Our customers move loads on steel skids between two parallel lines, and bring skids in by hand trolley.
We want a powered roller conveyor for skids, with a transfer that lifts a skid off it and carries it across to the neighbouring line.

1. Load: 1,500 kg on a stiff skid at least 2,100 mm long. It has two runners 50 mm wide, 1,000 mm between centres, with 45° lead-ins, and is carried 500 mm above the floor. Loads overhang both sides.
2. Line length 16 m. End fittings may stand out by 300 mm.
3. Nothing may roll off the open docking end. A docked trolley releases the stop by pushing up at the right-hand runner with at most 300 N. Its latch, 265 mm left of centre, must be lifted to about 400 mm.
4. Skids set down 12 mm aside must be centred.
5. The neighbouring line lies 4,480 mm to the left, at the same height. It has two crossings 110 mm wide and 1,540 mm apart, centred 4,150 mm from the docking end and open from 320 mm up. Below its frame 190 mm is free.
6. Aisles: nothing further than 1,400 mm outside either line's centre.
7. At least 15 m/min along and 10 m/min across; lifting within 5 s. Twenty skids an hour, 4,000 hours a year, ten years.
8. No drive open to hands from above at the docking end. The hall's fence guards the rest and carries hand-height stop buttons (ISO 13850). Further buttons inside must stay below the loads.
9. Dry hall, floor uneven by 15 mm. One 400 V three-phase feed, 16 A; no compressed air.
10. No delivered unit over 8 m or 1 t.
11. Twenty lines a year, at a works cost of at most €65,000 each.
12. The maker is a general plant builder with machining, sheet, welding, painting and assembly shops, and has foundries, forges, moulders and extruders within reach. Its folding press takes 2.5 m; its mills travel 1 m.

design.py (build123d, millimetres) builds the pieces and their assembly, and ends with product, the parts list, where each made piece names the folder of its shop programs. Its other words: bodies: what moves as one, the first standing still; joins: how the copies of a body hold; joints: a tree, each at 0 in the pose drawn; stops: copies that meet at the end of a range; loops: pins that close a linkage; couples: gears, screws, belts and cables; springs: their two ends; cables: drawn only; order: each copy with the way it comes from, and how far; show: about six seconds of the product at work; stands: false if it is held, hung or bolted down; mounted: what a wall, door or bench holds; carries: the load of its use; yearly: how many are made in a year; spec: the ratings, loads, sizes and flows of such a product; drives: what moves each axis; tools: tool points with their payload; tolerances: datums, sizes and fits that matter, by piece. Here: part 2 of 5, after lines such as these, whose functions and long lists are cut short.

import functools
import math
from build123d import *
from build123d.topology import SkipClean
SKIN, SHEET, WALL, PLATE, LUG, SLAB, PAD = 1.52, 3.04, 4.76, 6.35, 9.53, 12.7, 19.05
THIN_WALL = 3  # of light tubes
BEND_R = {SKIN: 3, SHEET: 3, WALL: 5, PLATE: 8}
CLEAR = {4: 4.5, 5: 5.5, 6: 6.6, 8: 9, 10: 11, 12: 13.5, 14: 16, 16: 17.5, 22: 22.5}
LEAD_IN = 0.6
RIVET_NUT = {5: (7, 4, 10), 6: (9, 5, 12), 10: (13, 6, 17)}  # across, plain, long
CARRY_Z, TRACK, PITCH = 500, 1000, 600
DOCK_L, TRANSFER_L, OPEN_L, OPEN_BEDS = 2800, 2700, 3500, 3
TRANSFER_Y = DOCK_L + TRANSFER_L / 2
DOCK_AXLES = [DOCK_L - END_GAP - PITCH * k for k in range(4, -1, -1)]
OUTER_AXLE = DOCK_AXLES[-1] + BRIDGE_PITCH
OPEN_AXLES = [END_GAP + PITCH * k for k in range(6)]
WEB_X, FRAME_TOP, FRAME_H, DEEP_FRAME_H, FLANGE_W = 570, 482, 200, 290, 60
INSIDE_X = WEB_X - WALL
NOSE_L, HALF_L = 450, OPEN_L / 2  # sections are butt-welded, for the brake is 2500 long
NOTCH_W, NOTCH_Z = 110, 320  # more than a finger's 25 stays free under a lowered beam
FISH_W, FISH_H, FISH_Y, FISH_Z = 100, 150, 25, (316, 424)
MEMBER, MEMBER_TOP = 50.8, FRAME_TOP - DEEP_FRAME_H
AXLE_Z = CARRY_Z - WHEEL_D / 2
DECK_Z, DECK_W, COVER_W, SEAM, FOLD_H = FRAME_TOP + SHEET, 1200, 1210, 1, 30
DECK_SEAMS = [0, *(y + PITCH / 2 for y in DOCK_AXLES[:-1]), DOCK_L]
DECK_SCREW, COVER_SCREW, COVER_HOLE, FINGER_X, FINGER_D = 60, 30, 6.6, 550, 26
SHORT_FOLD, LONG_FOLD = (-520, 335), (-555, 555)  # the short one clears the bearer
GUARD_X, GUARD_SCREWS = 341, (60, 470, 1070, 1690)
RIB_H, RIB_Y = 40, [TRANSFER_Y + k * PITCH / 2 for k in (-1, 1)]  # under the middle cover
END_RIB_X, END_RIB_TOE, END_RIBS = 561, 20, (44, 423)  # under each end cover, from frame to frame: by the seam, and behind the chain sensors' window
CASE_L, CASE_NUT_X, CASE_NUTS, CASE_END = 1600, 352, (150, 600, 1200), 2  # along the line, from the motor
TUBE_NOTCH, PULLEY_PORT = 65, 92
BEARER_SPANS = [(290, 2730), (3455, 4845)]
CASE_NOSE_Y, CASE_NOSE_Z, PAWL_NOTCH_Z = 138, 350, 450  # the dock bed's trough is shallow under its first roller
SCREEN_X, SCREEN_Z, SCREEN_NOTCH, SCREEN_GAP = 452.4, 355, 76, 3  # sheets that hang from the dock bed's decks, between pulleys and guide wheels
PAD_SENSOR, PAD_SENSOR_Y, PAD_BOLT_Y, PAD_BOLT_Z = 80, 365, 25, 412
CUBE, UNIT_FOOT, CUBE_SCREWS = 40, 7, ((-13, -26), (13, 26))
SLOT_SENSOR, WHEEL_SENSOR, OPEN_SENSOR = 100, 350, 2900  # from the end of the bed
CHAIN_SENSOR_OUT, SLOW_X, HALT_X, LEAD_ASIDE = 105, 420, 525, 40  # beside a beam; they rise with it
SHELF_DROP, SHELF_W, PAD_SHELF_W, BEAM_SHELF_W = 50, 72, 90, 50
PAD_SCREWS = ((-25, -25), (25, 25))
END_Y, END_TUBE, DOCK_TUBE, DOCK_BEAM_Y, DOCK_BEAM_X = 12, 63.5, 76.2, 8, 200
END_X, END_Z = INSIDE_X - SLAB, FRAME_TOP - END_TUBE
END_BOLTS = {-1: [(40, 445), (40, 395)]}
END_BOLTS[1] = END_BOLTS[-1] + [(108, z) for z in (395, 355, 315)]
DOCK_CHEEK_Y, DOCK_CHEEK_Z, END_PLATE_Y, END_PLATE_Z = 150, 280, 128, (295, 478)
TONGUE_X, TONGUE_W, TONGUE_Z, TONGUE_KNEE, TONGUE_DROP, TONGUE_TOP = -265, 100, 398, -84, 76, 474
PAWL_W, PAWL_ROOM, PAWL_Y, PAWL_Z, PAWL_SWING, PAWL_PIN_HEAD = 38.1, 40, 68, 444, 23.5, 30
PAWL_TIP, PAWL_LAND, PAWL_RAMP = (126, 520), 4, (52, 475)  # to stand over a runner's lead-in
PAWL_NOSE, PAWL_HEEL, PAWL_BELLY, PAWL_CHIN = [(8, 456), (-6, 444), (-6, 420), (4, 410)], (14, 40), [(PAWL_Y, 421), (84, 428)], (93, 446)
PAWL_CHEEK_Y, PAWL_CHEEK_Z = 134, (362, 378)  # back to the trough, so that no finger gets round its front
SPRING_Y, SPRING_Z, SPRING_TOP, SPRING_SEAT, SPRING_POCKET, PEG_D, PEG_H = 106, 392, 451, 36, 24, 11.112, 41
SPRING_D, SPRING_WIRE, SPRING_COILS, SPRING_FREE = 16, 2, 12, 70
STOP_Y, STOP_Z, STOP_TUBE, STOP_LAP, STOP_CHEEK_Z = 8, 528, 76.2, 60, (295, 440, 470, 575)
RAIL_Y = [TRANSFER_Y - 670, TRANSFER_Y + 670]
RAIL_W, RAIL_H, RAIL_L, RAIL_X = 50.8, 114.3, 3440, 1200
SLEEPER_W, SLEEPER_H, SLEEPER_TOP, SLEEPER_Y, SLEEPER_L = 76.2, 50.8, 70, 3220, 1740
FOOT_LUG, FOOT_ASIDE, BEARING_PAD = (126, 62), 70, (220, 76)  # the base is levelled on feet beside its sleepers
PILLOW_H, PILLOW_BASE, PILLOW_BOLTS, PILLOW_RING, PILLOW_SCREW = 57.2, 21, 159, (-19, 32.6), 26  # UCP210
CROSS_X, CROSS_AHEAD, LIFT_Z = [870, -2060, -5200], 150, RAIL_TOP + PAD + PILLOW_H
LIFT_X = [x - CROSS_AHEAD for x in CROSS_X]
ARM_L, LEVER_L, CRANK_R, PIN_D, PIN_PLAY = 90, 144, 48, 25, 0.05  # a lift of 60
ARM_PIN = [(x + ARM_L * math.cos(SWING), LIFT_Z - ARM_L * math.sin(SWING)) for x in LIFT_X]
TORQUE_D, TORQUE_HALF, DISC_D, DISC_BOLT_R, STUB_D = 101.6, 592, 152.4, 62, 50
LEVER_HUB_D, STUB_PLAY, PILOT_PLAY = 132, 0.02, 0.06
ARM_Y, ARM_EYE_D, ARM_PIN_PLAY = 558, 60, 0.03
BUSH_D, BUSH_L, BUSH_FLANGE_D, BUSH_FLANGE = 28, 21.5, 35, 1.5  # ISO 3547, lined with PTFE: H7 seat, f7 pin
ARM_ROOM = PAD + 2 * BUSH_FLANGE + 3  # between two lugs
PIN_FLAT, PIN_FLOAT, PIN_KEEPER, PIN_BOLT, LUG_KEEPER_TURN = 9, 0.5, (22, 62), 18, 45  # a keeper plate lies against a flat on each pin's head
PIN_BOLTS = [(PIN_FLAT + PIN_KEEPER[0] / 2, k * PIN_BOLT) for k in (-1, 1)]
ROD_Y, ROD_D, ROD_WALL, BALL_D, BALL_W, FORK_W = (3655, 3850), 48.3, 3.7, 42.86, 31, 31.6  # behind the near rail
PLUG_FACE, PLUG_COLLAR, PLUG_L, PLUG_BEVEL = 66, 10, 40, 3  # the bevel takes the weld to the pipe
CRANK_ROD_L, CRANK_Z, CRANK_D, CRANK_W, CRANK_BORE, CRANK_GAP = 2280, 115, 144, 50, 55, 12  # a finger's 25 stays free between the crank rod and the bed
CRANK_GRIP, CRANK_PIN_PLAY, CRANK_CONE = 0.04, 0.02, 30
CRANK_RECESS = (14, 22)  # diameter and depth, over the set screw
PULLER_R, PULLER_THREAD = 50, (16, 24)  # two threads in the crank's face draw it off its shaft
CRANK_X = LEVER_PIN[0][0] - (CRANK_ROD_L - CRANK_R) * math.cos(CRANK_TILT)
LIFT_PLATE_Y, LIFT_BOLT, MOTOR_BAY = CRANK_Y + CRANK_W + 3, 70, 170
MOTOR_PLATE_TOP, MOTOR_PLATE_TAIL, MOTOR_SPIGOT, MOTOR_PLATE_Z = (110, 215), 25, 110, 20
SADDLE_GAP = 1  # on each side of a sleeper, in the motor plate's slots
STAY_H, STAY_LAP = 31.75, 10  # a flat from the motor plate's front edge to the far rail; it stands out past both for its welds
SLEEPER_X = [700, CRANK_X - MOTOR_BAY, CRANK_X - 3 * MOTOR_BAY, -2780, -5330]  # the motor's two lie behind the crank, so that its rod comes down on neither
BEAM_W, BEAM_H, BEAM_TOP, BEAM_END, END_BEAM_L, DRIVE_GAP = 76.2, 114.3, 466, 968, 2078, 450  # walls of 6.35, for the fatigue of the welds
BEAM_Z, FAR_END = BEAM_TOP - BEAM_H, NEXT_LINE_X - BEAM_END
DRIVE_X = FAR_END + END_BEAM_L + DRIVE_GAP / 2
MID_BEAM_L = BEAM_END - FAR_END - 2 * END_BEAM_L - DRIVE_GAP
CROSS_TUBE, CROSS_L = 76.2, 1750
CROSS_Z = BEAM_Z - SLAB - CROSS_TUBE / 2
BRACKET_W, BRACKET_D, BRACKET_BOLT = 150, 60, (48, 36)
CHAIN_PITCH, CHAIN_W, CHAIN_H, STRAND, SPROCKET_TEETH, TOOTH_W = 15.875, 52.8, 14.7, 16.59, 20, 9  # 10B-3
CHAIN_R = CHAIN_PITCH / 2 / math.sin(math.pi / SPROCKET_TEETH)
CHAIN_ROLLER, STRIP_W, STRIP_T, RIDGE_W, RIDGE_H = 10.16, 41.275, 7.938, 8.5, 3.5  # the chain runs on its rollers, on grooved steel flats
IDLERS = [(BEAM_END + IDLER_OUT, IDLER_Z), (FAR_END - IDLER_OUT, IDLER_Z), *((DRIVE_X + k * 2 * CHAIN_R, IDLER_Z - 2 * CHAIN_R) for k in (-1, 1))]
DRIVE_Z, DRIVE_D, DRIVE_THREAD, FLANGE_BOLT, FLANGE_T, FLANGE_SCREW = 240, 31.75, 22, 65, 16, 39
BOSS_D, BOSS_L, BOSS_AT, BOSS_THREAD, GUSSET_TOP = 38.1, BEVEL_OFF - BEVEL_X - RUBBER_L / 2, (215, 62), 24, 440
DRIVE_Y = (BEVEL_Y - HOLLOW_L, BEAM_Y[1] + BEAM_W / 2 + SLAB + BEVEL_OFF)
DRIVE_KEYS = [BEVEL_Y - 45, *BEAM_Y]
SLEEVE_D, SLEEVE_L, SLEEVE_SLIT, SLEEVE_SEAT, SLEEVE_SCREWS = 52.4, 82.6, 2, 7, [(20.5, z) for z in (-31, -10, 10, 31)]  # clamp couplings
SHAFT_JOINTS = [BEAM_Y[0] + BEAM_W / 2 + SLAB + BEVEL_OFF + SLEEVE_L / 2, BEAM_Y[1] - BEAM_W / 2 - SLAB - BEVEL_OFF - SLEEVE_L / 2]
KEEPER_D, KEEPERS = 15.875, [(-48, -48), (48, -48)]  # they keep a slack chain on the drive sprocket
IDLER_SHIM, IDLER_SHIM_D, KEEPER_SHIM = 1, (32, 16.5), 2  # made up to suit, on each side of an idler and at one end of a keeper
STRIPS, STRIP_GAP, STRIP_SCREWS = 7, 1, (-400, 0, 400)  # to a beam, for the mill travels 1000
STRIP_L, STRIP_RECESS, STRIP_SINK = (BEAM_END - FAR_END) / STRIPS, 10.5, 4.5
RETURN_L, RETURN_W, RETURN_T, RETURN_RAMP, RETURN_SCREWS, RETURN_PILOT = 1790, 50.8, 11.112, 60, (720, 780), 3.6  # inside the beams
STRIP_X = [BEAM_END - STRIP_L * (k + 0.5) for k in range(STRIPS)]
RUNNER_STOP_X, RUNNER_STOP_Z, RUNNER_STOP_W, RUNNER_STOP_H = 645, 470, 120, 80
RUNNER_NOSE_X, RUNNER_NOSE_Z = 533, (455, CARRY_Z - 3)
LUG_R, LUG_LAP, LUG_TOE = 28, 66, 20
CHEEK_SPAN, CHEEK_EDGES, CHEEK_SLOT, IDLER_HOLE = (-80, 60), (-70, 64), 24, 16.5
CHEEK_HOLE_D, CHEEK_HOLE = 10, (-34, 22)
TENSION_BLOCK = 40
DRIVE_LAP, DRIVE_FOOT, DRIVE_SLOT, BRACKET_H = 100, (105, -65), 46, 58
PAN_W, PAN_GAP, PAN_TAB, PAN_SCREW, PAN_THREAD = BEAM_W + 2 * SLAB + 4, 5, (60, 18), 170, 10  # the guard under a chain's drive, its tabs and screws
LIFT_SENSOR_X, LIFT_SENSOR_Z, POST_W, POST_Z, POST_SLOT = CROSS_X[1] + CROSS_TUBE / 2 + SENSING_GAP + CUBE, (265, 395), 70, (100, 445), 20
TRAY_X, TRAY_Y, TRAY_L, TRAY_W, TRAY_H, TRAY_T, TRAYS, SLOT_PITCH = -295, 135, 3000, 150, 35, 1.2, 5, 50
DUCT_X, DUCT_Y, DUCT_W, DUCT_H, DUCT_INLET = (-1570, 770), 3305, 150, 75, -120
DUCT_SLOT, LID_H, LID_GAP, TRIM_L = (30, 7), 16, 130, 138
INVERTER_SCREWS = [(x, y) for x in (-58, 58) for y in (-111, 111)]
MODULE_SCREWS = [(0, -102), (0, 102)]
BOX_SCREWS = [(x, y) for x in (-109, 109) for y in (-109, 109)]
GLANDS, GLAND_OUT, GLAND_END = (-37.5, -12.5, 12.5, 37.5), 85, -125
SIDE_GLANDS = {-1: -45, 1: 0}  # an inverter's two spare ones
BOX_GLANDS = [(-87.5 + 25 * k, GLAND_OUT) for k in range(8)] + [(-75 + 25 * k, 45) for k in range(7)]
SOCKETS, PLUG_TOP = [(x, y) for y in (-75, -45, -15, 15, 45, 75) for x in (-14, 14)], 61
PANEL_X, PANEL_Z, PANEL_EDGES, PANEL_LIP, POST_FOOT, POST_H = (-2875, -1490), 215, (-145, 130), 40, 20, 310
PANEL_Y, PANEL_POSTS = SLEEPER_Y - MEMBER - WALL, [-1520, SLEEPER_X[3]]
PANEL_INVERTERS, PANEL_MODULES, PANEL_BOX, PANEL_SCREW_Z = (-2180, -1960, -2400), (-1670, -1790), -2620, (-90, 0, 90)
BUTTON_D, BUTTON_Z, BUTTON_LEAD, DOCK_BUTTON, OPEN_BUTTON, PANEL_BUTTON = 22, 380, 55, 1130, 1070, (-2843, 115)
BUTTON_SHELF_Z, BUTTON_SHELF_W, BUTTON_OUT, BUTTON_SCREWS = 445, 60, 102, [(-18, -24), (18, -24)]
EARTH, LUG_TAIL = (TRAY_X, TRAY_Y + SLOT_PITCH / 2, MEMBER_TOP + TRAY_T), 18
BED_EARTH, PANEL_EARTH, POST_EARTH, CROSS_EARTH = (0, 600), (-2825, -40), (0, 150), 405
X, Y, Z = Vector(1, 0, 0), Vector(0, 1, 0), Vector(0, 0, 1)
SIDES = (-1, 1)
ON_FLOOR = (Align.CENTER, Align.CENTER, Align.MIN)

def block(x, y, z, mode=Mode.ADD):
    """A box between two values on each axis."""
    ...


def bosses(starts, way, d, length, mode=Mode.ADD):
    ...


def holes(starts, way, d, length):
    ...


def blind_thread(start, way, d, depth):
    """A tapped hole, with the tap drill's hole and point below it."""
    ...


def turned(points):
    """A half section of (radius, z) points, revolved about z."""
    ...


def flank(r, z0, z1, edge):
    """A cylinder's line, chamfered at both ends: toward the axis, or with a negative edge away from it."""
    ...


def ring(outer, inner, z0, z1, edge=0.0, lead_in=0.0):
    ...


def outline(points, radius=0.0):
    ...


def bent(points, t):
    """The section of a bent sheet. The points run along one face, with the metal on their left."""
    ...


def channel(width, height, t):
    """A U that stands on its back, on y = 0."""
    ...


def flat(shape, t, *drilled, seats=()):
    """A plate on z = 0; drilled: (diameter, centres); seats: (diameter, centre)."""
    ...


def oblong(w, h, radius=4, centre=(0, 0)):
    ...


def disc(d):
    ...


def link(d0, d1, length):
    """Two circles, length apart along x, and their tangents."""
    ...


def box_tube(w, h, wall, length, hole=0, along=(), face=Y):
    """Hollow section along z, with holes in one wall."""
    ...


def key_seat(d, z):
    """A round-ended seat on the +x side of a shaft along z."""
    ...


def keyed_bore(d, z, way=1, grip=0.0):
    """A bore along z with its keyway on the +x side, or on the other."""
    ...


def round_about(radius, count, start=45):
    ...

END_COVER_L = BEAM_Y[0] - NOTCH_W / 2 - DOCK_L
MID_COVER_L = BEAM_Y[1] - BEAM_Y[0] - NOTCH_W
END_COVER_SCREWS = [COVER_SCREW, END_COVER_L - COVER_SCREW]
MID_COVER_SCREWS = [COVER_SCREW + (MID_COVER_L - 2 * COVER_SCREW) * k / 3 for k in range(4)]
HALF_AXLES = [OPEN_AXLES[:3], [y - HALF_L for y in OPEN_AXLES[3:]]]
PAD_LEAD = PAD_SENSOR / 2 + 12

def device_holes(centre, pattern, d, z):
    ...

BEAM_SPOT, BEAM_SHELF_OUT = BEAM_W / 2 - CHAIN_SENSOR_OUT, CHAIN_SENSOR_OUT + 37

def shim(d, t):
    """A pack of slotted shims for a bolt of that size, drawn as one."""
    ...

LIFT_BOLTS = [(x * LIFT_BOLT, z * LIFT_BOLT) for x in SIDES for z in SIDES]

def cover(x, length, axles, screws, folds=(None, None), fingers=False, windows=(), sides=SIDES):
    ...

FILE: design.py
def octagon(size, corner, centre=(0, 0)):
    a, b = size / 2, size / 2 - corner
    return outline([(centre[0] + k * u, centre[1] + k * v) for k in SIDES for u, v in ((a, -b), (a, b), (b, a), (-b, a))])


def deck_panel(k, front=SHORT_FOLD, windows=()):
    length = DECK_SEAMS[k + 1] - DECK_SEAMS[k]
    return cover((-DECK_W / 2, DECK_W / 2), length, [DOCK_AXLES[k] - DECK_SEAMS[k]], [DECK_SCREW, length - DECK_SCREW], (front, SHORT_FOLD), True, windows)


def make_front_deck():
    return deck_panel(0, None, [oblong(PAWL_W + 6, 98, 2, (TRACK / 2, 105)), *(octagon(PAD_SENSOR + 8, 14, (k * TRACK / 2, PAD_SENSOR_Y)) for k in SIDES)])


def make_deck_panel():
    return deck_panel(1)


def make_rear_deck():
    return deck_panel(4)


SCREEN_HALF = (PITCH - SCREEN_GAP) / 2


def belt_screen(before, after):
    """Keeps fingers in a guide wheel's window off the belts. Drawn in (y, z) from the axle; the wheel covers the notch for the tube."""
    low, high, half, over = SCREEN_Z - AXLE_Z, FRAME_TOP - AXLE_Z, SCREEN_NOTCH / 2, TUBE_NOTCH / 2
    return flat(outline([(-before, low), (-half, low), (-half, over), (half, over), (half, low), (after, low), (after, high), (-before, high)], 2), SKIN)


def make_front_belt_screen():
    return belt_screen(DOCK_AXLES[0] - CASE_NOSE_Y - SKIN - SCREEN_GAP, SCREEN_HALF)


def make_belt_screen():
    return belt_screen(SCREEN_HALF, SCREEN_HALF)


def make_rear_belt_screen():
    return belt_screen(SCREEN_HALF, BEARER_SPANS[0][1] - CASE_END - SKIN / 2 - SCREEN_GAP - DOCK_AXLES[-1])


def make_screen_sill():
    """Stands on the case nose's floor, and fills the front screen's notch under the tube."""
    half, low, high = SCREEN_NOTCH / 2 - SCREEN_GAP, CASE_NOSE_Z + SKIN - AXLE_Z, -TUBE_NOTCH / 2
    return flat(outline([(-half, low), (half, low), (half, high), (-half, high)]), SKIN)


def end_cover(rear):
    """The cover before the near chain beam, or, turned end for end, the one behind the far beam."""
    along = (lambda y: END_COVER_L - y) if rear else (lambda y: y)
    first, last = (TRACK / 2, TRACK / 2) if rear else (SLOW_X, HALT_X)
    left, right, depth = first - LEAD_ASIDE - 10, last + BEAM_SHELF_W / 2 + 9, BEAM_SHELF_OUT + 6 - NOTCH_W / 2  # the chain sensors rise through this
    windows = [oblong(CUBE + 6, 115, 2, (-TRACK / 2, along(SLOT_SENSOR + 10))), oblong(CUBE + 6, CUBE + 6, 2, (-TRACK / 2, along(WHEEL_SENSOR)))]
    windows += [oblong(right - left, 2 * depth, 4, ((left + right) / 2, along(END_COVER_L)))]
    folds = [LONG_FOLD, (LONG_FOLD[0], left - 15)][::-1 if rear else 1]
    return cover((-COVER_W / 2, COVER_W / 2), END_COVER_L, [along(OUTER_AXLE - DOCK_L)], END_COVER_SCREWS, folds, windows=windows)


def make_front_cover():
    return end_cover(False)


def make_rear_cover():
    return end_cover(True)


def make_middle_cover():
    return cover((-COVER_W / 2, COVER_W / 2), MID_COVER_L, [MID_COVER_L / 2 + k * PITCH for k in (-1, 0, 1)], MID_COVER_SCREWS, (LONG_FOLD, LONG_FOLD))


def make_cover_rib():
    return flat(oblong(SHORT_FOLD[1] - LONG_FOLD[0], RIB_H, 2, ((SHORT_FOLD[1] + LONG_FOLD[0]) / 2, -RIB_H / 2)), WALL)


def make_end_cover_rib():
    """Its ends are cut back over the fish plates."""
    half = [(END_RIB_X - END_RIB_TOE, -RIB_H), (END_RIB_X, END_RIB_TOE - RIB_H), (END_RIB_X, 0)]
    return flat(outline(half + [(-x, z) for x, z in half[::-1]], 2), WALL)


OPEN_MOTOR = OPEN_AXLES[2] + PITCH / 2
CASE_SCREWS = sorted(OPEN_MOTOR + k * y for k in SIDES for y in CASE_NUTS)


def guard(k):
    """The lid of an open bed's belt case, screwed to it and to the side frame."""
    with BuildPart() as piece:
        add(cover((GUARD_X, COVER_W / 2), HALF_L, HALF_AXLES[k], GUARD_SCREWS, sides=(1,)))
        holes([(CASE_NUT_X, y - k * HALF_L, 0) for y in CASE_SCREWS if y // HALF_L == k], -Z, COVER_HOLE, SHEET)
    return piece.part


def make_front_guard():
    return guard(0)


def make_rear_guard():
    return guard(1)


# The two ends of the line. Plates that stand along the line are drawn in its (y, z).

CHEEK_X = TRACK / 2 - PAWL_ROOM / 2 - SLAB


def make_end_member():
    return box_tube(END_TUBE, END_TUBE, THIN_WALL, END_X + CHEEK_X)


def make_dock_beam():
    return box_tube(DOCK_TUBE, DOCK_TUBE, PLATE, END_X - DOCK_BEAM_X)


def make_dock_cheek():
    return flat(outline([(DOCK_BEAM_Y, DOCK_CHEEK_Z), (DOCK_CHEEK_Y, DOCK_CHEEK_Z), (DOCK_CHEEK_Y, END_Z), (DOCK_BEAM_Y, END_Z)], 3), PLATE)


def make_end_plate():
    """The pawl's pin goes in through the large hole."""
    low, high = END_PLATE_Z
    shape = outline([(DOCK_BEAM_Y, low), (END_PLATE_Y, low), (END_PLATE_Y, high), (DOCK_BEAM_Y, high)], 4)
    return flat(shape, SLAB, (12, END_BOLTS[1]), (PAWL_PIN_HEAD + 2, [(PAWL_Y, PAWL_Z)]))


def make_pawl_cheek():
    """Stands on the dock beam, and reaches down its back."""
    back, (toe, knee) = DOCK_BEAM_Y + DOCK_TUBE, PAWL_CHEEK_Z
    shape = outline([(END_Y, END_Z), (back, END_Z), (back, toe), (PAWL_CHEEK_Y, knee), (PAWL_CHEEK_Y, FRAME_TOP), (END_Y, FRAME_TOP)], 3)
    return flat(shape, SLAB, seats=[(PIN_D, (PAWL_Y, PAWL_Z))])


PAWL_BORE = PIN_D + 0.1


def pawl_outline():
    tip, top = PAWL_TIP
    with BuildSketch() as sketch:
        add(outline([(tip - PAWL_LAND, top), PAWL_RAMP, *PAWL_NOSE, *((y, END_Z) for y in PAWL_HEEL), *PAWL_BELLY, PAWL_CHIN, (tip, PAWL_CHIN[1]), PAWL_TIP]))
        fillet(sketch.vertices().sort_by_distance(PAWL_TIP)[2:], 7)
        fillet(sketch.vertices().sort_by_distance(PAWL_TIP)[:2], 1.5)
    return sketch.sketch


def make_pawl():
    """The ramp faces the free end. The tip stands further over the pin than behind it, so a skid that runs back, even with a lead-in of 45 degrees,
    presses the heel onto the dock beam. It can sink 7.8 under a runner before it meets its peg. A docked trolley lifts the nose to let a skid off."""
    with BuildPart() as piece:
        add(flat(pawl_outline(), PAWL_W, seats=[(PAWL_BORE, (PAWL_Y, PAWL_Z))]))
        holes([(SPRING_Y, SPRING_TOP, PAWL_W / 2)], -Y, SPRING_POCKET, SPRING_TOP - END_Z)
    return piece.part


PAWL_SHOULDER = TRACK / 2 + PAWL_ROOM / 2 + SLAB
PAWL_SHANK, PAWL_HEAD_L = PAWL_ROOM + 2 * SLAB - 0.3, INSIDE_X - 0.5 - PAWL_SHOULDER


def make_pawl_pin():
    """Its long head lies between the outer cheek, on z = 0, and the side frame, which keeps it in."""
    r, head = (PIN_D - PIN_PLAY) / 2, PAWL_PIN_HEAD / 2
    return turned([(0, -PAWL_SHANK), (r - 1, -PAWL_SHANK), (r, 1 - PAWL_SHANK), (r, 0), (head, 0), (head, PAWL_HEAD_L - 1), (head - 1, PAWL_HEAD_L), (0, PAWL_HEAD_L)])


def make_pawl_spring():
    return ring(SPRING_D, SPRING_D - 2 * SPRING_WIRE, 0, SPRING_TOP - SPRING_Z)


def make_spring_seat():
    """Welded on the dock beam's back."""
    return flat(oblong(SPRING_SEAT, SPRING_SEAT, 2, (0, SPRING_SEAT / 2)), LUG)


def make_spring_peg():
    """Guides the spring, and ends the pawl's swing."""
    return turned([(0, 0), (PEG_D / 2, 0), (PEG_D / 2, PEG_H - 1), (PEG_D / 2 - 1, PEG_H), (0, PEG_H)])


def make_tongue():
    """Trips the docking trolley's latch."""
    with BuildPart() as piece:
        line = [(TONGUE_KNEE - TONGUE_DROP, TONGUE_Z - TONGUE_DROP), (TONGUE_KNEE, TONGUE_Z), (END_Y, TONGUE_Z), (END_Y, TONGUE_TOP)]
        extrude(Plane.YZ * bent(line, PLATE), amount=TONGUE_W / 2, both=True)
    return piece.part


def make_stop_cheek():
    """y from the far end of the line."""
    (low, knee, step, top), front, rear = STOP_CHEEK_Z, STOP_Y - 6, STOP_Y + STOP_TUBE + 6
    shape = outline([(-STOP_LAP, low), (STOP_Y, low), (rear, knee), (rear, top), (front, top), (front, step), (-STOP_LAP, step)], 5)
    return flat(shape, SLAB, (12, [(-FISH_Y, z) for z in FISH_Z]))


def make_stop_beam():
    return box_tube(STOP_TUBE, STOP_TUBE, WALL, 2 * END_X, RIVET_NUT[10][0], [END_X + k * TRACK / 2 for k in SIDES], -X)


def make_buffer():
    return turned([(0, -20), (5, -20), (5, 0), (25, 0), (25, 34), (20, 40), (0, 40)])


# Chain transfer: base


def make_base_rail():
    return box_tube(RAIL_W, RAIL_H, WALL, RAIL_L)


def make_sleeper():
    return box_tube(SLEEPER_W, SLEEPER_H, WALL, SLEEPER_L, 5, [DUCT_Y - SLEEPER_Y])


PANEL_ARM_L = RAIL_Y[0] + RAIL_W / 2 - SLEEPER_Y


def make_panel_arm():
    """Carries the panel's near post and the duct's end, and stops short of the rods."""
    return box_tube(SLEEPER_W, SLEEPER_H, WALL, PANEL_ARM_L, 5, [DUCT_Y - SLEEPER_Y])


def make_foot_lug():
    """Lies on a sleeper, against the rail; the origin is the foot's stud."""
    return flat(oblong(*FOOT_LUG, 4, (26 - FOOT_LUG[0] / 2, 0)), PAD, (16, [(0, 0)]))


def make_bearing_pad():
    return flat(oblong(*BEARING_PAD), PAD, (16, [(k * PILLOW_BOLTS / 2, 0) for k in SIDES]))


TOOLING_HOLES = round_about(75, 4, 0)  # they hold the motor plate down while its register is milled


def make_motor_plate():
    """Its tail is saddled on two sleepers and welded round three sides of each, with the toes ground. Register (F8) and bolting faces stay bare; the origin is the crank's axis."""
    (front, top), foot, step = MOTOR_PLATE_TOP, MOTOR_PLATE_Z - CRANK_Z, SLEEPER_TOP - CRANK_Z
    heel, tail = SLEEPER_X[1] + SLEEPER_W / 2 - CRANK_X, SLEEPER_X[2] - SLEEPER_W / 2 - MOTOR_PLATE_TAIL - CRANK_X
    with BuildSketch() as shape:
        add(outline([(front, foot), (front, top), (heel, top), (tail, MOTOR_PLATE_TAIL), (tail, foot)], 3))
        for x in SLEEPER_X[1:3]:
            add(oblong(SLEEPER_W + 2 * SADDLE_GAP, 2 * (step - foot), 2 * WALL, (x - CRANK_X, foot)), mode=Mode.SUBTRACT)
        arch = SLEEPER_X[1] - SLEEPER_X[2] - SLEEPER_W - 2 * MOTOR_PLATE_TAIL  # the motor's cable passes under it
        add(oblong(arch, 2 * (step - foot), 2 * WALL, (sum(SLEEPER_X[1:3]) / 2 - CRANK_X, foot)), mode=Mode.SUBTRACT)
    return flat(shape.sketch, PAD, (CLEAR[12], LIFT_BOLTS), (CLEAR[6], TOOLING_HOLES), seats=[(MOTOR_SPIGOT + PILOT_PLAY, (0, 0))])


def make_motor_stay():
    """Keeps the motor plate from turning under the rod's thrust, which acts beside it."""
    return flat(oblong(SLAB, STAY_H, 0), RAIL_Y[1] + RAIL_W / 2 - LIFT_PLATE_Y + 2 * STAY_LAP)


def make_sensor_post():
    """Holds the lift's down and up sensors, which are set in their slots to switch 5 before each dead centre."""
    with BuildSketch() as shape:
        add(oblong(POST_W, POST_Z[1] - POST_Z[0], 4, (0, sum(POST_Z) / 2)))
        with Locations([(x, z + y) for z in LIFT_SENSOR_Z for x, y in CUBE_SCREWS]):
            SlotCenterToCenter(POST_SLOT, CLEAR[5], rotation=90, mode=Mode.SUBTRACT)
    return flat(shape.sketch, PLATE, (5, [POST_EARTH]))


def make_panel_post():
    return box_tube(MEMBER, MEMBER, THIN_WALL, POST_H, RIVET_NUT[6][0], [PANEL_Z - POST_FOOT + z for z in PANEL_SCREW_Z], -Y)


PANEL_SCREWS = [(x, z) for x in PANEL_POSTS for z in PANEL_SCREW_Z]


def make_control_panel():
    """Its face is on z = 0; the top edge is folded back."""
    with BuildPart() as piece:
        low, high = PANEL_EDGES
        extrude(Plane.YZ.offset(PANEL_X[0]) * bent([(high, -PANEL_LIP), (high, 0), (low, 0)], WALL), amount=PANEL_X[1] - PANEL_X[0], dir=X)
        for x in PANEL_INVERTERS:
            device_holes(x, INVERTER_SCREWS, 5, 0)
        for x in PANEL_MODULES:
            device_holes(x, MODULE_SCREWS, 5, 0)
        device_holes(PANEL_BOX, BOX_SCREWS, 5, 0)
        device_holes(0, [PANEL_EARTH], 5, 0)
        device_holes(PANEL_BUTTON[0], [(x, PANEL_BUTTON[1] + z) for x, z in BUTTON_SCREWS], 5, 0)
        device_holes(0, PANEL_SCREWS, CLEAR[6], 0)
    return piece.part


DUCT_L, DUCT_SCREWS = DUCT_X[1] - DUCT_X[0], [SLEEPER_X[0], PANEL_POSTS[0]]


def make_cable_duct():
    with BuildPart() as piece:
        extrude(Plane.YZ.offset(DUCT_X[0]) * channel(DUCT_W, DUCT_H, SKIN), amount=DUCT_L, dir=X)
        with BuildSketch(Plane.XZ):
            with Locations((DUCT_X[0] + DUCT_L / 4, DUCT_H / 2)):
                with GridLocations(SLOT_PITCH, 0, int(DUCT_L / 2 / SLOT_PITCH) - 1, 1):
                    SlotOverall(*DUCT_SLOT)
        extrude(amount=DUCT_W, both=True, mode=Mode.SUBTRACT)
        holes([(x, 0, 0) for x in DUCT_SCREWS], Z, COVER_HOLE, SKIN)
    return piece.part


def duct_lid(start, end):
    """Its top is on z = 0. The cables from the tray come in between the two lids."""
    with BuildPart() as piece:
        extrude(Plane((start, 0, 0), -Y, X) * channel(DUCT_W + 2 * (SKIN + BEND_R[SKIN]), LID_H, SKIN), amount=end - start, dir=X)
    return piece.part


def make_long_duct_lid():
    return duct_lid(DUCT_X[0], DUCT_INLET - LID_GAP / 2)


def make_short_duct_lid():
    """Its flap shuts the duct's end."""
    fold, flap = DUCT_X[1] - 5, DUCT_X[1] + SKIN + BEND_R[SKIN]
    with BuildPart() as piece:
        add(duct_lid(DUCT_INLET + LID_GAP / 2, fold))
        extrude(Plane.XZ * bent([(flap, -DUCT_H), (flap, 0), (fold, 0)], SKIN), amount=DUCT_W / 2 - 1, both=True)
    return piece.part


def make_edge_trim():
    """Clipped over the duct's floor, where the cables from the panel come in."""
    with BuildPart() as piece:
        extrude(Plane.XZ * oblong(12, SKIN + 5, 2, (3, SKIN / 2)), amount=TRIM_L / 2, both=True)
        block((0, 10), (-TRIM_L / 2, TRIM_L / 2), (0.02, SKIN - 0.02), Mode.SUBTRACT)
    return piece.part


# Chain transfer: lift


def make_torque_tube():
    return ring(TORQUE_D, TORQUE_D - 2 * WALL, -TORQUE_HALF, TORQUE_HALF)


DISC_BOLTS = round_about(DISC_BOLT_R, 4)


def make_tube_flange():
    return flat(disc(DISC_D), SLAB, (12, DISC_BOLTS), seats=[(STUB_D, (0, 0))])


def make_stub_flange():
    return flat(disc(DISC_D), SLAB, (CLEAR[12], DISC_BOLTS), seats=[(STUB_D, (0, 0))])


# Along the stub shaft, from the face of its flange
STUB_START = TORQUE_HALF + 2 * SLAB
STUB_SHOULDER = RAIL_Y[1] - TRANSFER_Y + PILLOW_RING[0] - STUB_START
STUB_END, COLLAR_D, PILOT_L = STUB_SHOULDER + PILLOW_RING[1] - PILLOW_RING[0] + 3, 62, 24
PILOT_R, STUB_R = (STUB_D - PILOT_PLAY) / 2, (STUB_D - STUB_PLAY) / 2
STUB_PROFILE = [(0, -PILOT_L), (PILOT_R - 1, -PILOT_L), (PILOT_R, 1 - PILOT_L), (PILOT_R, 0), (COLLAR_D / 2, 0), (COLLAR_D / 2, STUB_SHOULDER),
                (STUB_R, STUB_SHOULDER), (STUB_R, STUB_END - 1), (STUB_R - 1, STUB_END), (0, STUB_END)]


def make_stub_shaft():
    return turned(STUB_PROFILE)


def make_lever():
    return flat(link(LEVER_HUB_D, ARM_EYE_D, LEVER_L), SLAB, (TORQUE_D + 0.25, [(0, 0)]), (8, [(LEVER_L - x, y) for x, y in PIN_BOLTS]), seats=[(PIN_D, (LEVER_L, 0))])


def make_lift_arm():
    return flat(link(LEVER_HUB_D, ARM_EYE_D, ARM_L), PAD, (TORQUE_D + 0.25, [(0, 0)]), seats=[(BUSH_D, (ARM_L, 0))])


def make_arm_bush():
    """Runs dry for life. Its flange, over z = 0, faces outward, so that a shaft's two bushes locate the lift frame."""
    r, bore, end = (BUSH_D + 0.06) / 2, (PIN_D + 0.04) / 2, BUSH_FLANGE - BUSH_L
    return turned([(bore, end), (r - 0.3, end), (r, end + 0.7), (r, 0), (BUSH_FLANGE_D / 2, 0), (BUSH_FLANGE_D / 2, BUSH_FLANGE), (bore + 1, BUSH_FLANGE), (bore, BUSH_FLANGE - 1)])


PIN_HEAD_D, PIN_HEAD, GROOVE_D, GROOVE_W, PIN_TIP = 31, 5, 23.9, 1.3, 5  # groove: DIN 471, 25
ARM_GRIP, ROD_GRIP = ARM_ROOM + 2 * LUG + 2, FORK_W + 2 * SLAB + 2
ARM_PIN_R, ROD_PIN_R = (PIN_D - ARM_PIN_PLAY) / 2, (PIN_D - PIN_PLAY) / 2


def pin_profile(r, grip):
    """The head bears on z = 0."""
    head = PIN_HEAD_D / 2
    return [(0, -grip), (r - 1, -grip), (r, 2 - grip), (r, 0), (head, 0), (head, PIN_HEAD - 0.5), (head - 0.5, PIN_HEAD), (0, PIN_HEAD)]


def pin_tip(r, grip):
    """From the axis to the circlip's groove, which begins at z = -grip."""
    end, floor, far = -grip - PIN_TIP, GROOVE_D / 2, -grip - GROOVE_W
    return [(0, end), (r - 1, end), (r, end + 1), (r, far), (floor, far), (floor, -grip), (r, -grip)]


def link_pin(r, grip):
    """The flat, on its +x side, reaches into the shank: the keeper that lies there holds the pin in, and against turning."""
    with BuildPart() as piece:
        add(turned(pin_profile(r, grip)))
        block((PIN_FLAT, PIN_HEAD_D), (-PIN_HEAD_D, PIN_HEAD_D), (-PIN_FLOAT, PIN_HEAD), Mode.SUBTRACT)
    return piece.part


def make_arm_pin():
    """Stainless and ground, as a dry bush asks."""
    return link_pin(ARM_PIN_R, ARM_GRIP)


def make_rod_pin():
    return link_pin(ROD_PIN_R, ROD_GRIP)


def make_pin_keeper():
    """After DIN 15058; the origin is the pin's axis."""
    return flat(oblong(*PIN_KEEPER, 3, (PIN_BOLTS[0][0], 0)), PLATE, (CLEAR[8], PIN_BOLTS))


def make_circlip():
    with BuildPart() as piece:
        add(ring(31, GROOVE_D, 0, 1.2))
        block((0, 20), (-2, 2), (0, 1.2), Mode.SUBTRACT)
    return piece.part


CRANK_PIN_R, CRANK_PIN_L = (PIN_D - CRANK_PIN_PLAY) / 2, CRANK_GAP + BALL_W + 0.4
CRANK_PIN_PROFILE = [*pin_tip(CRANK_PIN_R, CRANK_PIN_L), (CRANK_PIN_R, -CRANK_GAP), (CRANK_PIN_R + CRANK_GAP * math.tan(math.radians(CRANK_CONE)), 0)]
CRANK_BORE_R = (CRANK_BORE - CRANK_GRIP) / 2
CRANK_HUB = [(CRANK_BORE_R, 0), (CRANK_D / 2, 0), (CRANK_D / 2, CRANK_W - 1), (CRANK_D / 2 - 1, CRANK_W), (CRANK_BORE_R + LEAD_IN, CRANK_W), (CRANK_BORE_R, CRANK_W - LEAD_IN)]


def make_crank():
    """One piece with its pin, which lies toward +x and rises from a cone. It is warmed and shrunk on the shaft; keyway and set screw lie toward -x."""
    with BuildPart() as piece:
        add(turned(CRANK_HUB))
        with Locations((CRANK_R, 0)):
            add(turned([*CRANK_PIN_PROFILE, (0, 0)]))
        keyed_bore(CRANK_BORE, (0, CRANK_W), -1, CRANK_GRIP)
        holes([Z * CRANK_W / 2], -X, 10, CRANK_D)
        for side in SIDES:
            blind_thread(Y * side * PULLER_R, Z, *PULLER_THREAD)
        d, depth = CRANK_RECESS
        with Locations(Plane((-CRANK_D / 2, 0, CRANK_W / 2), z_dir=X)):
            add(turned([(0, 0), (d / 2, 0), (d / 2, depth), (0, depth + 0.3 * d)]), mode=Mode.SUBTRACT)
    return piece.part


def rod_tube(length):
    start = PLUG_FACE + PLUG_COLLAR
    return ring(ROD_D, ROD_D - 2 * ROD_WALL, start, length - start)


def make_first_tie_rod():
    return rod_tube(LIFT_X[0] - LIFT_X[1])


def make_second_tie_rod():
    return rod_tube(LIFT_X[1] - LIFT_X[2])


def make_crank_rod():
    return rod_tube(CRANK_ROD_L)


PLUG_R, SPIGOT_R, ROD_THREAD = 24, ROD_D / 2 - ROD_WALL - 0.25, 24
PLUG_PROFILE = [(ROD_THREAD / 2, 0), (PLUG_R - 1, 0), (PLUG_R, 1), (PLUG_R, PLUG_COLLAR - PLUG_BEVEL), (PLUG_R - PLUG_BEVEL, PLUG_COLLAR),
                (SPIGOT_R, PLUG_COLLAR), (SPIGOT_R, PLUG_L - 1), (SPIGOT_R - 1, PLUG_L), (ROD_THREAD / 2, PLUG_L)]


def make_rod_plug():
    """Tapped M24 x 2. Its single-bevel weld is dressed flush with the pipe, which passes close by the crank."""
    return turned(PLUG_PROFILE)


def make_rod_end():
    """ISO 12240-4, series K, 25: the eye lies along y, the shank along z."""
    with BuildPart() as piece:
        bosses([(0, -11, 0)], Y, 60, 22)
        add(turned([(0, 24), (10, 24), (12, 38), (12, 94), (0, 94)]))
        Sphere(BALL_D / 2 + 0.05, rotation=(90, 0, 0), mode=Mode.SUBTRACT)
    return piece.part


def make_rod_ball():
    with BuildPart() as piece:
        Sphere(BALL_D / 2)
        add(ring(2 * BALL_D, PIN_D, -BALL_W / 2, BALL_W / 2, lead_in=LEAD_IN), mode=Mode.INTERSECT)
    return piece.part


def make_pillow_block():
    """UCP210 with the insert's outer ring; the shaft lies along z, the base toward -y."""
    with BuildPart() as piece:
        block((-103, 103), (-PILLOW_H, PILLOW_BASE - PILLOW_H), (-30, 30))
        extrude(outline([(-63, -40), (63, -40), (55, 0), (-55, 0)]), amount=16, both=True)
        bosses([Z * -19], Z, 112, 38)
        bosses([Y * 54], Y, 8, 14)
        holes([Z * -31], Z, 62.6, 62)
        holes([(k * PILLOW_BOLTS / 2, -PILLOW_H, 0) for k in SIDES], Y, 20, PILLOW_BASE)
    return piece.part


def insert_ring(outer, d, z, screw, screw_z):
    """The inner ring of a bearing insert, tapped for its set screw toward +y."""
    with BuildPart() as piece:
        add(ring(outer, d, *z, lead_in=1))
        holes([Z * screw_z], Y, screw, outer)
    return piece.part


def make_pillow_ring():
    return insert_ring(62.5, STUB_D, PILLOW_RING, 8, PILLOW_SCREW)


# Chain transfer: lift frame. Plates that stand along the beams are drawn in their (x, z).


STRIP_FIXINGS = [x + s for x in STRIP_X for s in STRIP_SCREWS]
BEAM_X = [BEAM_END - END_BEAM_L, DRIVE_X + DRIVE_GAP / 2, FAR_END]
RETURN_X = [x + length / 2 for x, length in zip(BEAM_X, (END_BEAM_L, MID_BEAM_L, END_BEAM_L))]

def beam(start, length):
    """Tapped on top for the wear strips, and drilled below for its return strip. Head and middle beam are bevelled, and butt-welded right through."""
    with BuildPart() as piece:
        add(box_tube(BEAM_W, BEAM_H, PLATE, length, 5, [x - start for x in STRIP_FIXINGS if start < x < start + length]))
        holes([Z * (length / 2 + x) for x in RETURN_SCREWS], -Y, CLEAR[5], BEAM_H)
    return piece.part


def make_head_beam():
    return beam(BEAM_X[0], END_BEAM_L)


def make_middle_beam():
    return beam(BEAM_X[1], MID_BEAM_L)


def make_tail_beam():
    return beam(BEAM_X[2], END_BEAM_L)


def make_bridge_bar():
    """Carries the wear strip over the drive."""
    return flat(oblong(DRIVE_GAP, BEAM_W, 2), SLAB, (5, [(x - DRIVE_X, 0) for x in STRIP_FIXINGS if abs(x - DRIVE_X) < DRIVE_GAP / 2]))


def make_wear_strip():
    """Blackened steel, oiled with the chain. Its three ridges carry the chain's rollers, and the plates hang clear in the two grooves."""
    with BuildPart() as piece:
        Box(STRIP_L - STRIP_GAP, STRIP_W, STRIP_T, align=ON_FLOOR)
        chamfer(piece.edges().filter_by(Axis.Y).group_by(Axis.Z)[-1], LEAD_IN)
        with BuildSketch(Plane.XY.offset(STRIP_T)):
            with GridLocations(0, STRAND, 1, 2):
                Rectangle(STRIP_L, STRAND - RIDGE_W)
        extrude(amount=-RIDGE_H, mode=Mode.SUBTRACT)
        for d, depth in ((STRIP_RECESS, STRIP_SINK), (CLEAR[5], STRIP_T)):
            holes([(x, 0, STRIP_T) for x in STRIP_SCREWS], -Z, d, depth)
    return piece.part


RETURN_BEVEL = RETURN_T / 2 * math.tan(math.radians(RETURN_RAMP))


def make_return_strip():
    """Lies in a beam under the chain's return run, which it keeps off the steel."""
    half = [(RETURN_L / 2, 0), (RETURN_L / 2 - 2 * RETURN_BEVEL, RETURN_T)]
    with BuildPart() as piece:
        extrude(Plane.XZ * outline(half + [(-x, z) for x, z in half[::-1]]), amount=RETURN_W / 2, both=True)
        holes([X * x for x in RETURN_SCREWS], Z, RETURN_PILOT, RETURN_T)
    return piece.part


def make_lift_lug():
    """Its notch takes the lower corner of a cross tube; the origin is the pin."""
    x, z = CROSS_X[0] - CROSS_TUBE / 2 - ARM_PIN[0][0], CROSS_Z - CROSS_TUBE / 2 - ARM_PIN[0][1]
    with BuildSketch() as shape:
        with BuildLine():
            Polyline((0, -LUG_R), (x + LUG_LAP, z - LUG_TOE), (x + LUG_LAP, z), (x, z), (x, z + LUG_LAP), (x - LUG_TOE, z + LUG_LAP), (-LUG_R, 0))
            RadiusArc((0, -LUG_R), (-LUG_R, 0), LUG_R)
        make_face()
    bolts = [Vector(p).rotate(Axis.Z, LUG_KEEPER_TURN) for p in PIN_BOLTS]
    return flat(shape.sketch, LUG, (8, [(p.X, p.Y) for p in bolts]), seats=[(PIN_D, (0, 0))])


def make_idler_cheek():
    """The origin is the idler's axis; the slot tensions the chain."""
    (root, end), (low, top) = CHEEK_SPAN, CHEEK_EDGES
    with BuildPart() as piece:
        with BuildSketch():
            add(outline([(root, low), (end, low), (end, top - 8), (end - 8, top), (root, top)], 3))
            SlotCenterToCenter(CHEEK_SLOT, IDLER_HOLE, mode=Mode.SUBTRACT)
        extrude(amount=LUG)
        holes([CHEEK_HOLE], Z, CHEEK_HOLE_D, LUG)
    return piece.part


def make_tension_block():
    """Slides on a far idler's cheek with the idler's bolt, pushed by a jack screw."""
    return flat(oblong(TENSION_BLOCK, TENSION_BLOCK), PAD, (IDLER_HOLE, [(0, 0)]))


def make_runner_stop():
    """Stands beside the chain. Its nose squares an arriving skid over the guide wheels, and sinks below their crowns."""
    a, b = RUNNER_STOP_W / 2, RUNNER_STOP_H / 2
    nose, (chin, brow) = RUNNER_NOSE_X - RUNNER_STOP_X, (z - RUNNER_STOP_Z for z in RUNNER_NOSE_Z)
    return flat(outline([(-a, -b), (a, -b), (a, b - 10), (a - 10, b), (10 - a, b), (-a, brow), (nose, brow), (nose, chin)], 3), LUG)


DRIVE_KNEE = (DRIVE_GAP / 2 + DRIVE_LAP, BEAM_Z - DRIVE_Z - 10)
DRIVE_SLOPE = (Vector(DRIVE_KNEE) - Vector(DRIVE_FOOT)).normalized()
PAN_SEAT = Vector(DRIVE_FOOT) + DRIVE_SLOPE * PAN_SCREW
PAN_FIXINGS = [(Vector(k * PAN_SEAT.X, PAN_SEAT.Y), Vector(k * DRIVE_SLOPE.Y, -DRIVE_SLOPE.X)) for k in SIDES]  # on a drive plate's edge, and the way out


def make_drive_plate():
    """The origin is the chain shaft, which comes up into the slot. Its sloping edges are tapped for the guard."""
    side = [DRIVE_FOOT, DRIVE_KNEE, (DRIVE_KNEE[0], BEAM_TOP - 6 - DRIVE_Z)]
    with BuildSketch() as shape:
        add(outline(side + [(-x, z) for x, z in side[::-1]], 6))
        with Locations((0, -50)):
            SlotCenterToCenter(100, DRIVE_SLOT, rotation=90, mode=Mode.SUBTRACT)
    with BuildPart() as piece:
        add(flat(shape.sketch, SLAB, (IDLER_HOLE, [(x - DRIVE_X, z - DRIVE_Z) for x, z in IDLERS[2:]]), (14, [(k * FLANGE_BOLT, 0) for k in SIDES]), (CLEAR[8], KEEPERS)))
        for mouth, out in PAN_FIXINGS:
            blind_thread(mouth + Z * SLAB / 2, -out, 5, PAN_THREAD)
    return piece.part


PAN_SCREWS = [(mouth + out * SKIN + Z * side * (BEAM_W + SLAB) / 2, out) for mouth, out in PAN_FIXINGS for side in SIDES]


def make_drive_guard():
    """Lies on the edges of two drive plates, and shuts the chain's drive below and at both ends; its tabs cover the plates' slots."""
    foot = DRIVE_FOOT[1]
    end = Vector(DRIVE_FOOT) + DRIVE_SLOPE * (BEAM_Z - DRIVE_Z - PAN_GAP - foot) / DRIVE_SLOPE.Y
    half, tab = [(end.X, end.Y), DRIVE_FOOT], PAN_W / 2 + BEND_R[SKIN] + 2
    with BuildPart() as piece:
        extrude(bent(half + [(-x, y) for x, y in half[::-1]], SKIN), amount=PAN_W / 2, both=True)
        for side in SIDES:
            section = bent([(side * tab, foot + PAN_TAB[1]), (side * tab, foot), (side * PAN_W / 2, foot)][::side], SKIN)
            extrude(Plane.ZY * section, amount=PAN_TAB[0] / 2, both=True)
        for head, out in PAN_SCREWS:
            holes([head], -out, COVER_HOLE, SKIN)
    return piece.part


def make_chain_keeper():
    return ring(KEEPER_D, KEEPER_D - 2 * THIN_WALL, -BEAM_W / 2, BEAM_W / 2 - KEEPER_SHIM)


def make_keeper_shim():
    return shim(8, KEEPER_SHIM)


def make_torque_boss():
    """Its free end, on z = 0, takes the torque arm's bolt."""
    with BuildPart() as piece:
        add(turned([(0, 0), *flank(BOSS_D / 2, 0, BOSS_L, 1), (0, BOSS_L)]))
        blind_thread((0, 0, 0), Z, 12, BOSS_THREAD)
    return piece.part


def make_torque_gusset():
    """Stands on the boss, against the drive plate on x = 0."""
    toe, top = 12 - BOSS_L, GUSSET_TOP - DRIVE_Z - BOSS_AT[1] - BOSS_D / 2
    return flat(outline([(toe, 0), (0, 0), (0, top), (-12, top), (toe, 12)], 2), LUG)


def make_beam_bracket():
    """Stands on z = 0, against a beam's side on y = 0."""
    with BuildPart() as piece:
        extrude(Plane.XZ * channel(BRACKET_W, BRACKET_H, WALL), amount=BRACKET_D, dir=Y)
        chamfer([e for e in piece.edges().filter_by(Axis.X).group_by(Axis.Z)[-1] if e.center().Y > 1], 28)
        holes([(k * BRACKET_BOLT[0], BRACKET_BOLT[1], 0) for k in SIDES], Z, CLEAR[10], WALL)
    return piece.part


SEAT_BOLTS = [(j * BRACKET_BOLT[0], k * (BEAM_W / 2 + BRACKET_BOLT[1])) for j in SIDES for k in SIDES]


def make_seat_plate():
    return flat(oblong(BRACKET_W, BEAM_W + 2 * BRACKET_D), SLAB, (10, SEAT_BOLTS))


def make_cross_tube():
    return box_tube(CROSS_TUBE, CROSS_TUBE, WALL, CROSS_L, 5, [CROSS_EARTH])


@functools.cache
def sprocket():
    """Three rows of teeth on a drum, which carries the chain's plates."""
    with BuildSketch() as row:
        Circle(CHAIN_R + 3.5)
        with PolarLocations(CHAIN_R + 1, SPROCKET_TEETH):
            Circle(6.1, mode=Mode.SUBTRACT)
    with BuildPart() as piece:
        Cylinder(CHAIN_R - CHAIN_H / 2, 54)
        for k in (-1, 0, 1):
            extrude(Plane.XY.offset(k * STRAND) * row.sketch, amount=TOOTH_W / 2, both=True)
    return piece.part


def make_idler_sprocket():
    with BuildPart() as piece:
        add(sprocket())
        Hole(14.05)
    return piece.part


SLEEVE_HALF = BEAM_W / 2 - IDLER_SHIM


def make_idler_sleeve():
    with BuildPart() as piece:
        add(ring(28, 16.2, -SLEEVE_HALF, SLEEVE_HALF))
        for side in SIDES:
            add(ring(32, 27, side * 27.2, side * SLEEVE_HALF))
    return piece.part


def make_idler_shim():
    return ring(*IDLER_SHIM_D, 0, IDLER_SHIM)


def make_drive_sprocket():
    with BuildPart() as piece:
        add(sprocket())
        keyed_bore(DRIVE_D, (-27, 27))
        holes([Z * STRAND / 2], X, 6, CHAIN_R - CHAIN_H / 2)
    return piece.part


JOURNALS, JOURNAL_KEYS = [(DRIVE_Y[0], SHAFT_JOINTS[0]), (SHAFT_JOINTS[1], DRIVE_Y[1])], [DRIVE_KEYS[:2], DRIVE_KEYS[2:]]


def journal(k):
    """Bright bar, with a bearing on each side of its sprocket; z counts along the line, from the motor's end."""
    start, end = (y - DRIVE_Y[0] for y in JOURNALS[k])
    with BuildPart() as piece:
        add(turned([(0, start), *flank(DRIVE_D / 2, start, end, 1), (0, end)]))
        for y in JOURNAL_KEYS[k]:
            extrude(key_seat(DRIVE_D, y - DRIVE_Y[0]), amount=DRIVE_D, mode=Mode.SUBTRACT)
    return piece.part


def make_motor_journal():
    with BuildPart() as piece:
        add(journal(0))
        blind_thread((0, 0, 0), Z, 10, DRIVE_THREAD)
    return piece.part


def make_far_journal():
    return journal(1)


DRIVE_HALF = (SHAFT_JOINTS[1] - SHAFT_JOINTS[0]) / 2 - 1
DRIVE_END = [(DRIVE_D / 2, DRIVE_HALF - 1.5), (DRIVE_D / 2 - 0.4, DRIVE_HALF)]
DRIVE_ENDS = [[(r, -z) for r, z in DRIVE_END[::-1]], DRIVE_END]


def make_chain_shaft():
    """Bright bar between the two journals, for the mill takes no piece as long as all three."""
    return turned([(0, -DRIVE_HALF), *DRIVE_ENDS[0], *DRIVE_ENDS[1], (0, DRIVE_HALF)])


def make_shaft_coupling():
    """Slit on its +x side. It is clamped with the two chains in step."""
    with BuildPart() as piece:
        add(ring(SLEEVE_D, DRIVE_D, -SLEEVE_L / 2, SLEEVE_L / 2, 1, LEAD_IN))
        block((0, SLEEVE_D), (-SLEEVE_SLIT / 2, SLEEVE_SLIT / 2), (-SLEEVE_L, SLEEVE_L), Mode.SUBTRACT)
        for start, way, d in ((0, -Y, 6), (0, Y, CLEAR[6]), (SLEEVE_SEAT, Y, 10.5)):
            holes([(x, start, z) for x, z in SLEEVE_SCREWS], way, d, SLEEVE_D)
    return piece.part


def make_flange_bearing():
    """UCFL207-20 with the insert's outer ring; its back is on z = 0."""
    with BuildPart() as piece:
        for turn in (0, 180):
            extrude(link(90, 31, FLANGE_BOLT).rotate(Axis.Z, turn), amount=FLANGE_T, dir=Z)
        Cylinder(45, 34, align=ON_FLOOR)
        holes([(0, 0, 0)], Z, 46.1, 34)
        holes([X * k * FLANGE_BOLT for k in SIDES], Z, CLEAR[14], FLANGE_T)
    return piece.part


def make_flange_ring():
    return insert_ring(46, DRIVE_D, (1.5, 44.4), 6, FLANGE_SCREW)


def chain_line(off):
    """The chain's way in (x, z), off outside its pitch line, from the far idler round under the drive to the near one."""
    (x0, z0), (x1, _), (xa, za), (xb, _) = IDLERS
    r, s, c = CHAIN_R + off, CHAIN_R - off, math.sqrt(0.5)
    with BuildLine() as line:
        ThreePointArc((x1, z0 + r), (x1 - r, z0), (x1, z0 - r))
        Line((x1, z0 - r), (xa, za + s))
        ThreePointArc((xa, za + s), (xa + s * c, za + s * c), (xa + s, za))
        Line((xa + s, za), (DRIVE_X - r, DRIVE_Z))
        ThreePointArc((DRIVE_X - r, DRIVE_Z), (DRIVE_X, DRIVE_Z - r), (DRIVE_X + r, DRIVE_Z))
        Line((DRIVE_X + r, DRIVE_Z), (xb - s, za))
        ThreePointArc((xb - s, za), (xb - s * c, za + s * c), (xb, za + s))
        Line((xb, za + s), (x0, z0 - r))
        ThreePointArc((x0, z0 - r), (x0 + r, z0), (x0, z0 + r))
    return line.line


def make_chain():
    """Four packs of straight plates, with the rollers drawn as bars and on the top run only."""
    (x0, z0), (x1, _) = IDLERS[:2]
    low, gap = z0 + CHAIN_R - CHAIN_H / 2, TOOTH_W + 0.65
    with BuildSketch() as band:
        with BuildLine():
            add([chain_line(k * CHAIN_H / 2) for k in SIDES])
            for x in (x0, x1):
                Line((x, low), (x, low + CHAIN_H))
        make_face()
    step = 10 * CHAIN_PITCH
    count = int((x0 - x1 - 60) / step)
    free = (x0 - x1 - count * step) / 2
    with BuildPart() as ten_links:
        with BuildSketch(Plane.XY.offset(low)):
            Rectangle(step, CHAIN_W)
            with GridLocations(CHAIN_PITCH, STRAND, 10, 3):
                Rectangle(CHAIN_PITCH / 2, gap, mode=Mode.SUBTRACT)
        extrude(amount=CHAIN_H)
        with BuildSketch(Plane.XY.offset(low)):
            with GridLocations(0, STRAND, 1, 3):
                Rectangle(step, gap)
        extrude(amount=(CHAIN_H - CHAIN_ROLLER) / 2, mode=Mode.SUBTRACT)
    edges = [-CHAIN_W / 2, *(j * STRAND + k * gap / 2 for j in (-1, 0, 1) for k in SIDES), CHAIN_W / 2]
    with SkipClean(), BuildPart() as piece:
        for y0, y1 in zip(edges[::2], edges[1::2]):
            extrude(Plane.XZ.offset(-y0) * band.sketch, amount=y1 - y0, dir=Y)
            for span in ((x1, x1 + free), (x0 - free, x0)):
                block(span, (y0, y1), (low, low + CHAIN_H))
        with Locations([(x1 + free + step * (k + 0.5), 0) for k in range(count)]):
            add(ten_links.part, clean=False)
    return piece.part


# Electric units. Those on a wall have their backs on z = 0, and y points up.


def make_inverter():
    with BuildPart() as piece:
        add(flat(oblong(140, 240, 10), UNIT_FOOT, (CLEAR[5], INVERTER_SCREWS)))
        with BuildSketch(Plane.XY.offset(6)):
            Rectangle(110, 190)
            with GridLocations(13.5, 0, 11, 1):
                Rectangle(4, 200)
        extrude(amount=44)
        extrude(Plane.XY.offset(50) * oblong(140, 200, 12), amount=75, dir=Z)
        fillet(piece.edges().group_by(Axis.Z)[-1], 6)
        for z in (62, 78, 94):
            extrude(Plane.XY.offset(z) * oblong(146, 206, 15), amount=4, dir=Z)
        block((25, 43), (15, 75), (125, 127))
        bosses([(x, -100, GLAND_OUT) for x in GLANDS], -Y, 22, -GLAND_END - 100)
        for side, y in SIDE_GLANDS.items():
            bosses([(side * 70, y, GLAND_OUT)], X * side, 22, 20)
    return piece.part


def make_io_module():
    """With its M12 plugs."""
    with BuildPart() as piece:
        add(flat(oblong(60, 220, 8), UNIT_FOOT, (CLEAR[5], MODULE_SCREWS)))
        extrude(oblong(60, 186, 4), amount=26, dir=Z)
        bosses([(x, y, 26) for x, y in SOCKETS], Z, 15, PLUG_TOP - 26)
    return piece.part


def make_field_distributor():
    """With the isolator's knob and the socket for the feed. The second row of glands takes the mats and the stop buttons."""
    with BuildPart() as piece:
        add(flat(oblong(240, 240, 8), UNIT_FOOT, (CLEAR[5], BOX_SCREWS)))
        extrude(oblong(240, 200, 8), amount=120, dir=Z)
        bosses([(60, 40, 120)], Z, 50, 10)
        block((54, 66), (15, 65), (130, 148))
        block((-90, -20), (-20, 70), (120, 150))
        bosses([(x, -100, z) for x, z in BOX_GLANDS], -Y, 22, -GLAND_END - 100)
    return piece.part


SENSOR_LEAD, LEAD_Z = 32, 25


def make_cube_sensor():
    """Its face is up, its plug toward +y."""
    with BuildPart() as piece:
        add(flat(oblong(CUBE, 64, 3), UNIT_FOOT, (CLEAR[5], CUBE_SCREWS)))
        extrude(oblong(CUBE, CUBE, 3), amount=CUBE, dir=Z)
        bosses([Z * LEAD_Z], Y, 12, SENSOR_LEAD)
    return piece.part


def make_gap_sensor():
    with BuildPart() as piece:
        add(make_cube_sensor())
        bosses([Z * CUBE], Z, 24, 3)
    return piece.part


def make_stop_button():
    """IEC 60947-5-5, for a hole of 22.5: the mushroom toward +z, the contacts and their M12 plug behind the wall."""
    r = BUTTON_D / 2
    return turned([(0, -BUTTON_LEAD), (7.5, -BUTTON_LEAD), (7.5, -30), (10, -30), (10, -16), (r, -16), (r, 0), (15, 0), (15, 6), (r, 8), (r, 18), (20, 20), (20, 28), (16, 33), (0, 34)])


def make_button_nut():
    with BuildPart() as piece:
        add(hexagon(27, 6))
        Hole(BUTTON_D / 2)
    return piece.part


def make_pad_sensor():
    with BuildPart() as piece:
        extrude(octagon(PAD_SENSOR, 12), amount=CUBE, dir=Z)
        bosses([Z * LEAD_Z], Y, 12, PAD_LEAD)
        holes([(x, y, 0) for x, y in PAD_SCREWS], Z, 5, 14)
    return piece.part


def make_mat_plug():
    return turned([(0, 0), (4, 0), (7.5, 12), (7.5, 50), (0, 50)])


def make_cable_tray():
    step = 5 * SLOT_PITCH
    with BuildPart() as five_rows:
        block((-TRAY_W / 2, TRAY_W / 2), (-step / 2, step / 2), (0, TRAY_H))
        block((TRAY_T - TRAY_W / 2, TRAY_W / 2 - TRAY_T), (-step / 2, step / 2), (TRAY_T, TRAY_H), Mode.SUBTRACT)
        with GridLocations(28, SLOT_PITCH, 5, 5):
            Box(7, 32, TRAY_H, mode=Mode.SUBTRACT)
    with SkipClean(), BuildPart() as piece:
        with Locations([(0, step * (k + 0.5)) for k in range(TRAY_L // step)]):
            add(five_rows.part, clean=False)
    return piece.part


def ring_terminal(d):
    """Its barrel points along +y."""
    with BuildPart() as piece:
        add(flat(link(2 * d + 1, 6, LUG_TAIL).rotate(Axis.Z, 90), 1, (d + 0.4, [(0, 0)])))
        bosses([(0, LUG_TAIL - 8, 3.5)], Y, 6, 12)
    return piece.part


def make_earth_lug():
    return ring_terminal(6)


def make_frame_lug():
    return ring_terminal(5)


def tube_cap(w, h, wall):
    """A ribbed plug for a hollow section that ends on z = 0. Its ribs are left off."""
    with BuildPart() as piece:
        extrude(oblong(w - 0.5, h - 0.5, 2 * wall), amount=3, dir=Z)
        with BuildSketch():
            RectangleRounded(w - 2 * wall + 0.06, h - 2 * wall + 0.06, wall + 0.03)
            RectangleRounded(w - 2 * wall - 5, h - 2 * wall - 5, 1, mode=Mode.SUBTRACT)
        extrude(amount=-15)
    return piece.part


def make_tube_cap():
    return tube_cap(MEMBER, MEMBER, THIN_WALL)


def make_rail_cap():
    return tube_cap(RAIL_W, RAIL_H, WALL)


def make_sleeper_cap():
    return tube_cap(SLEEPER_W, SLEEPER_H, WALL)
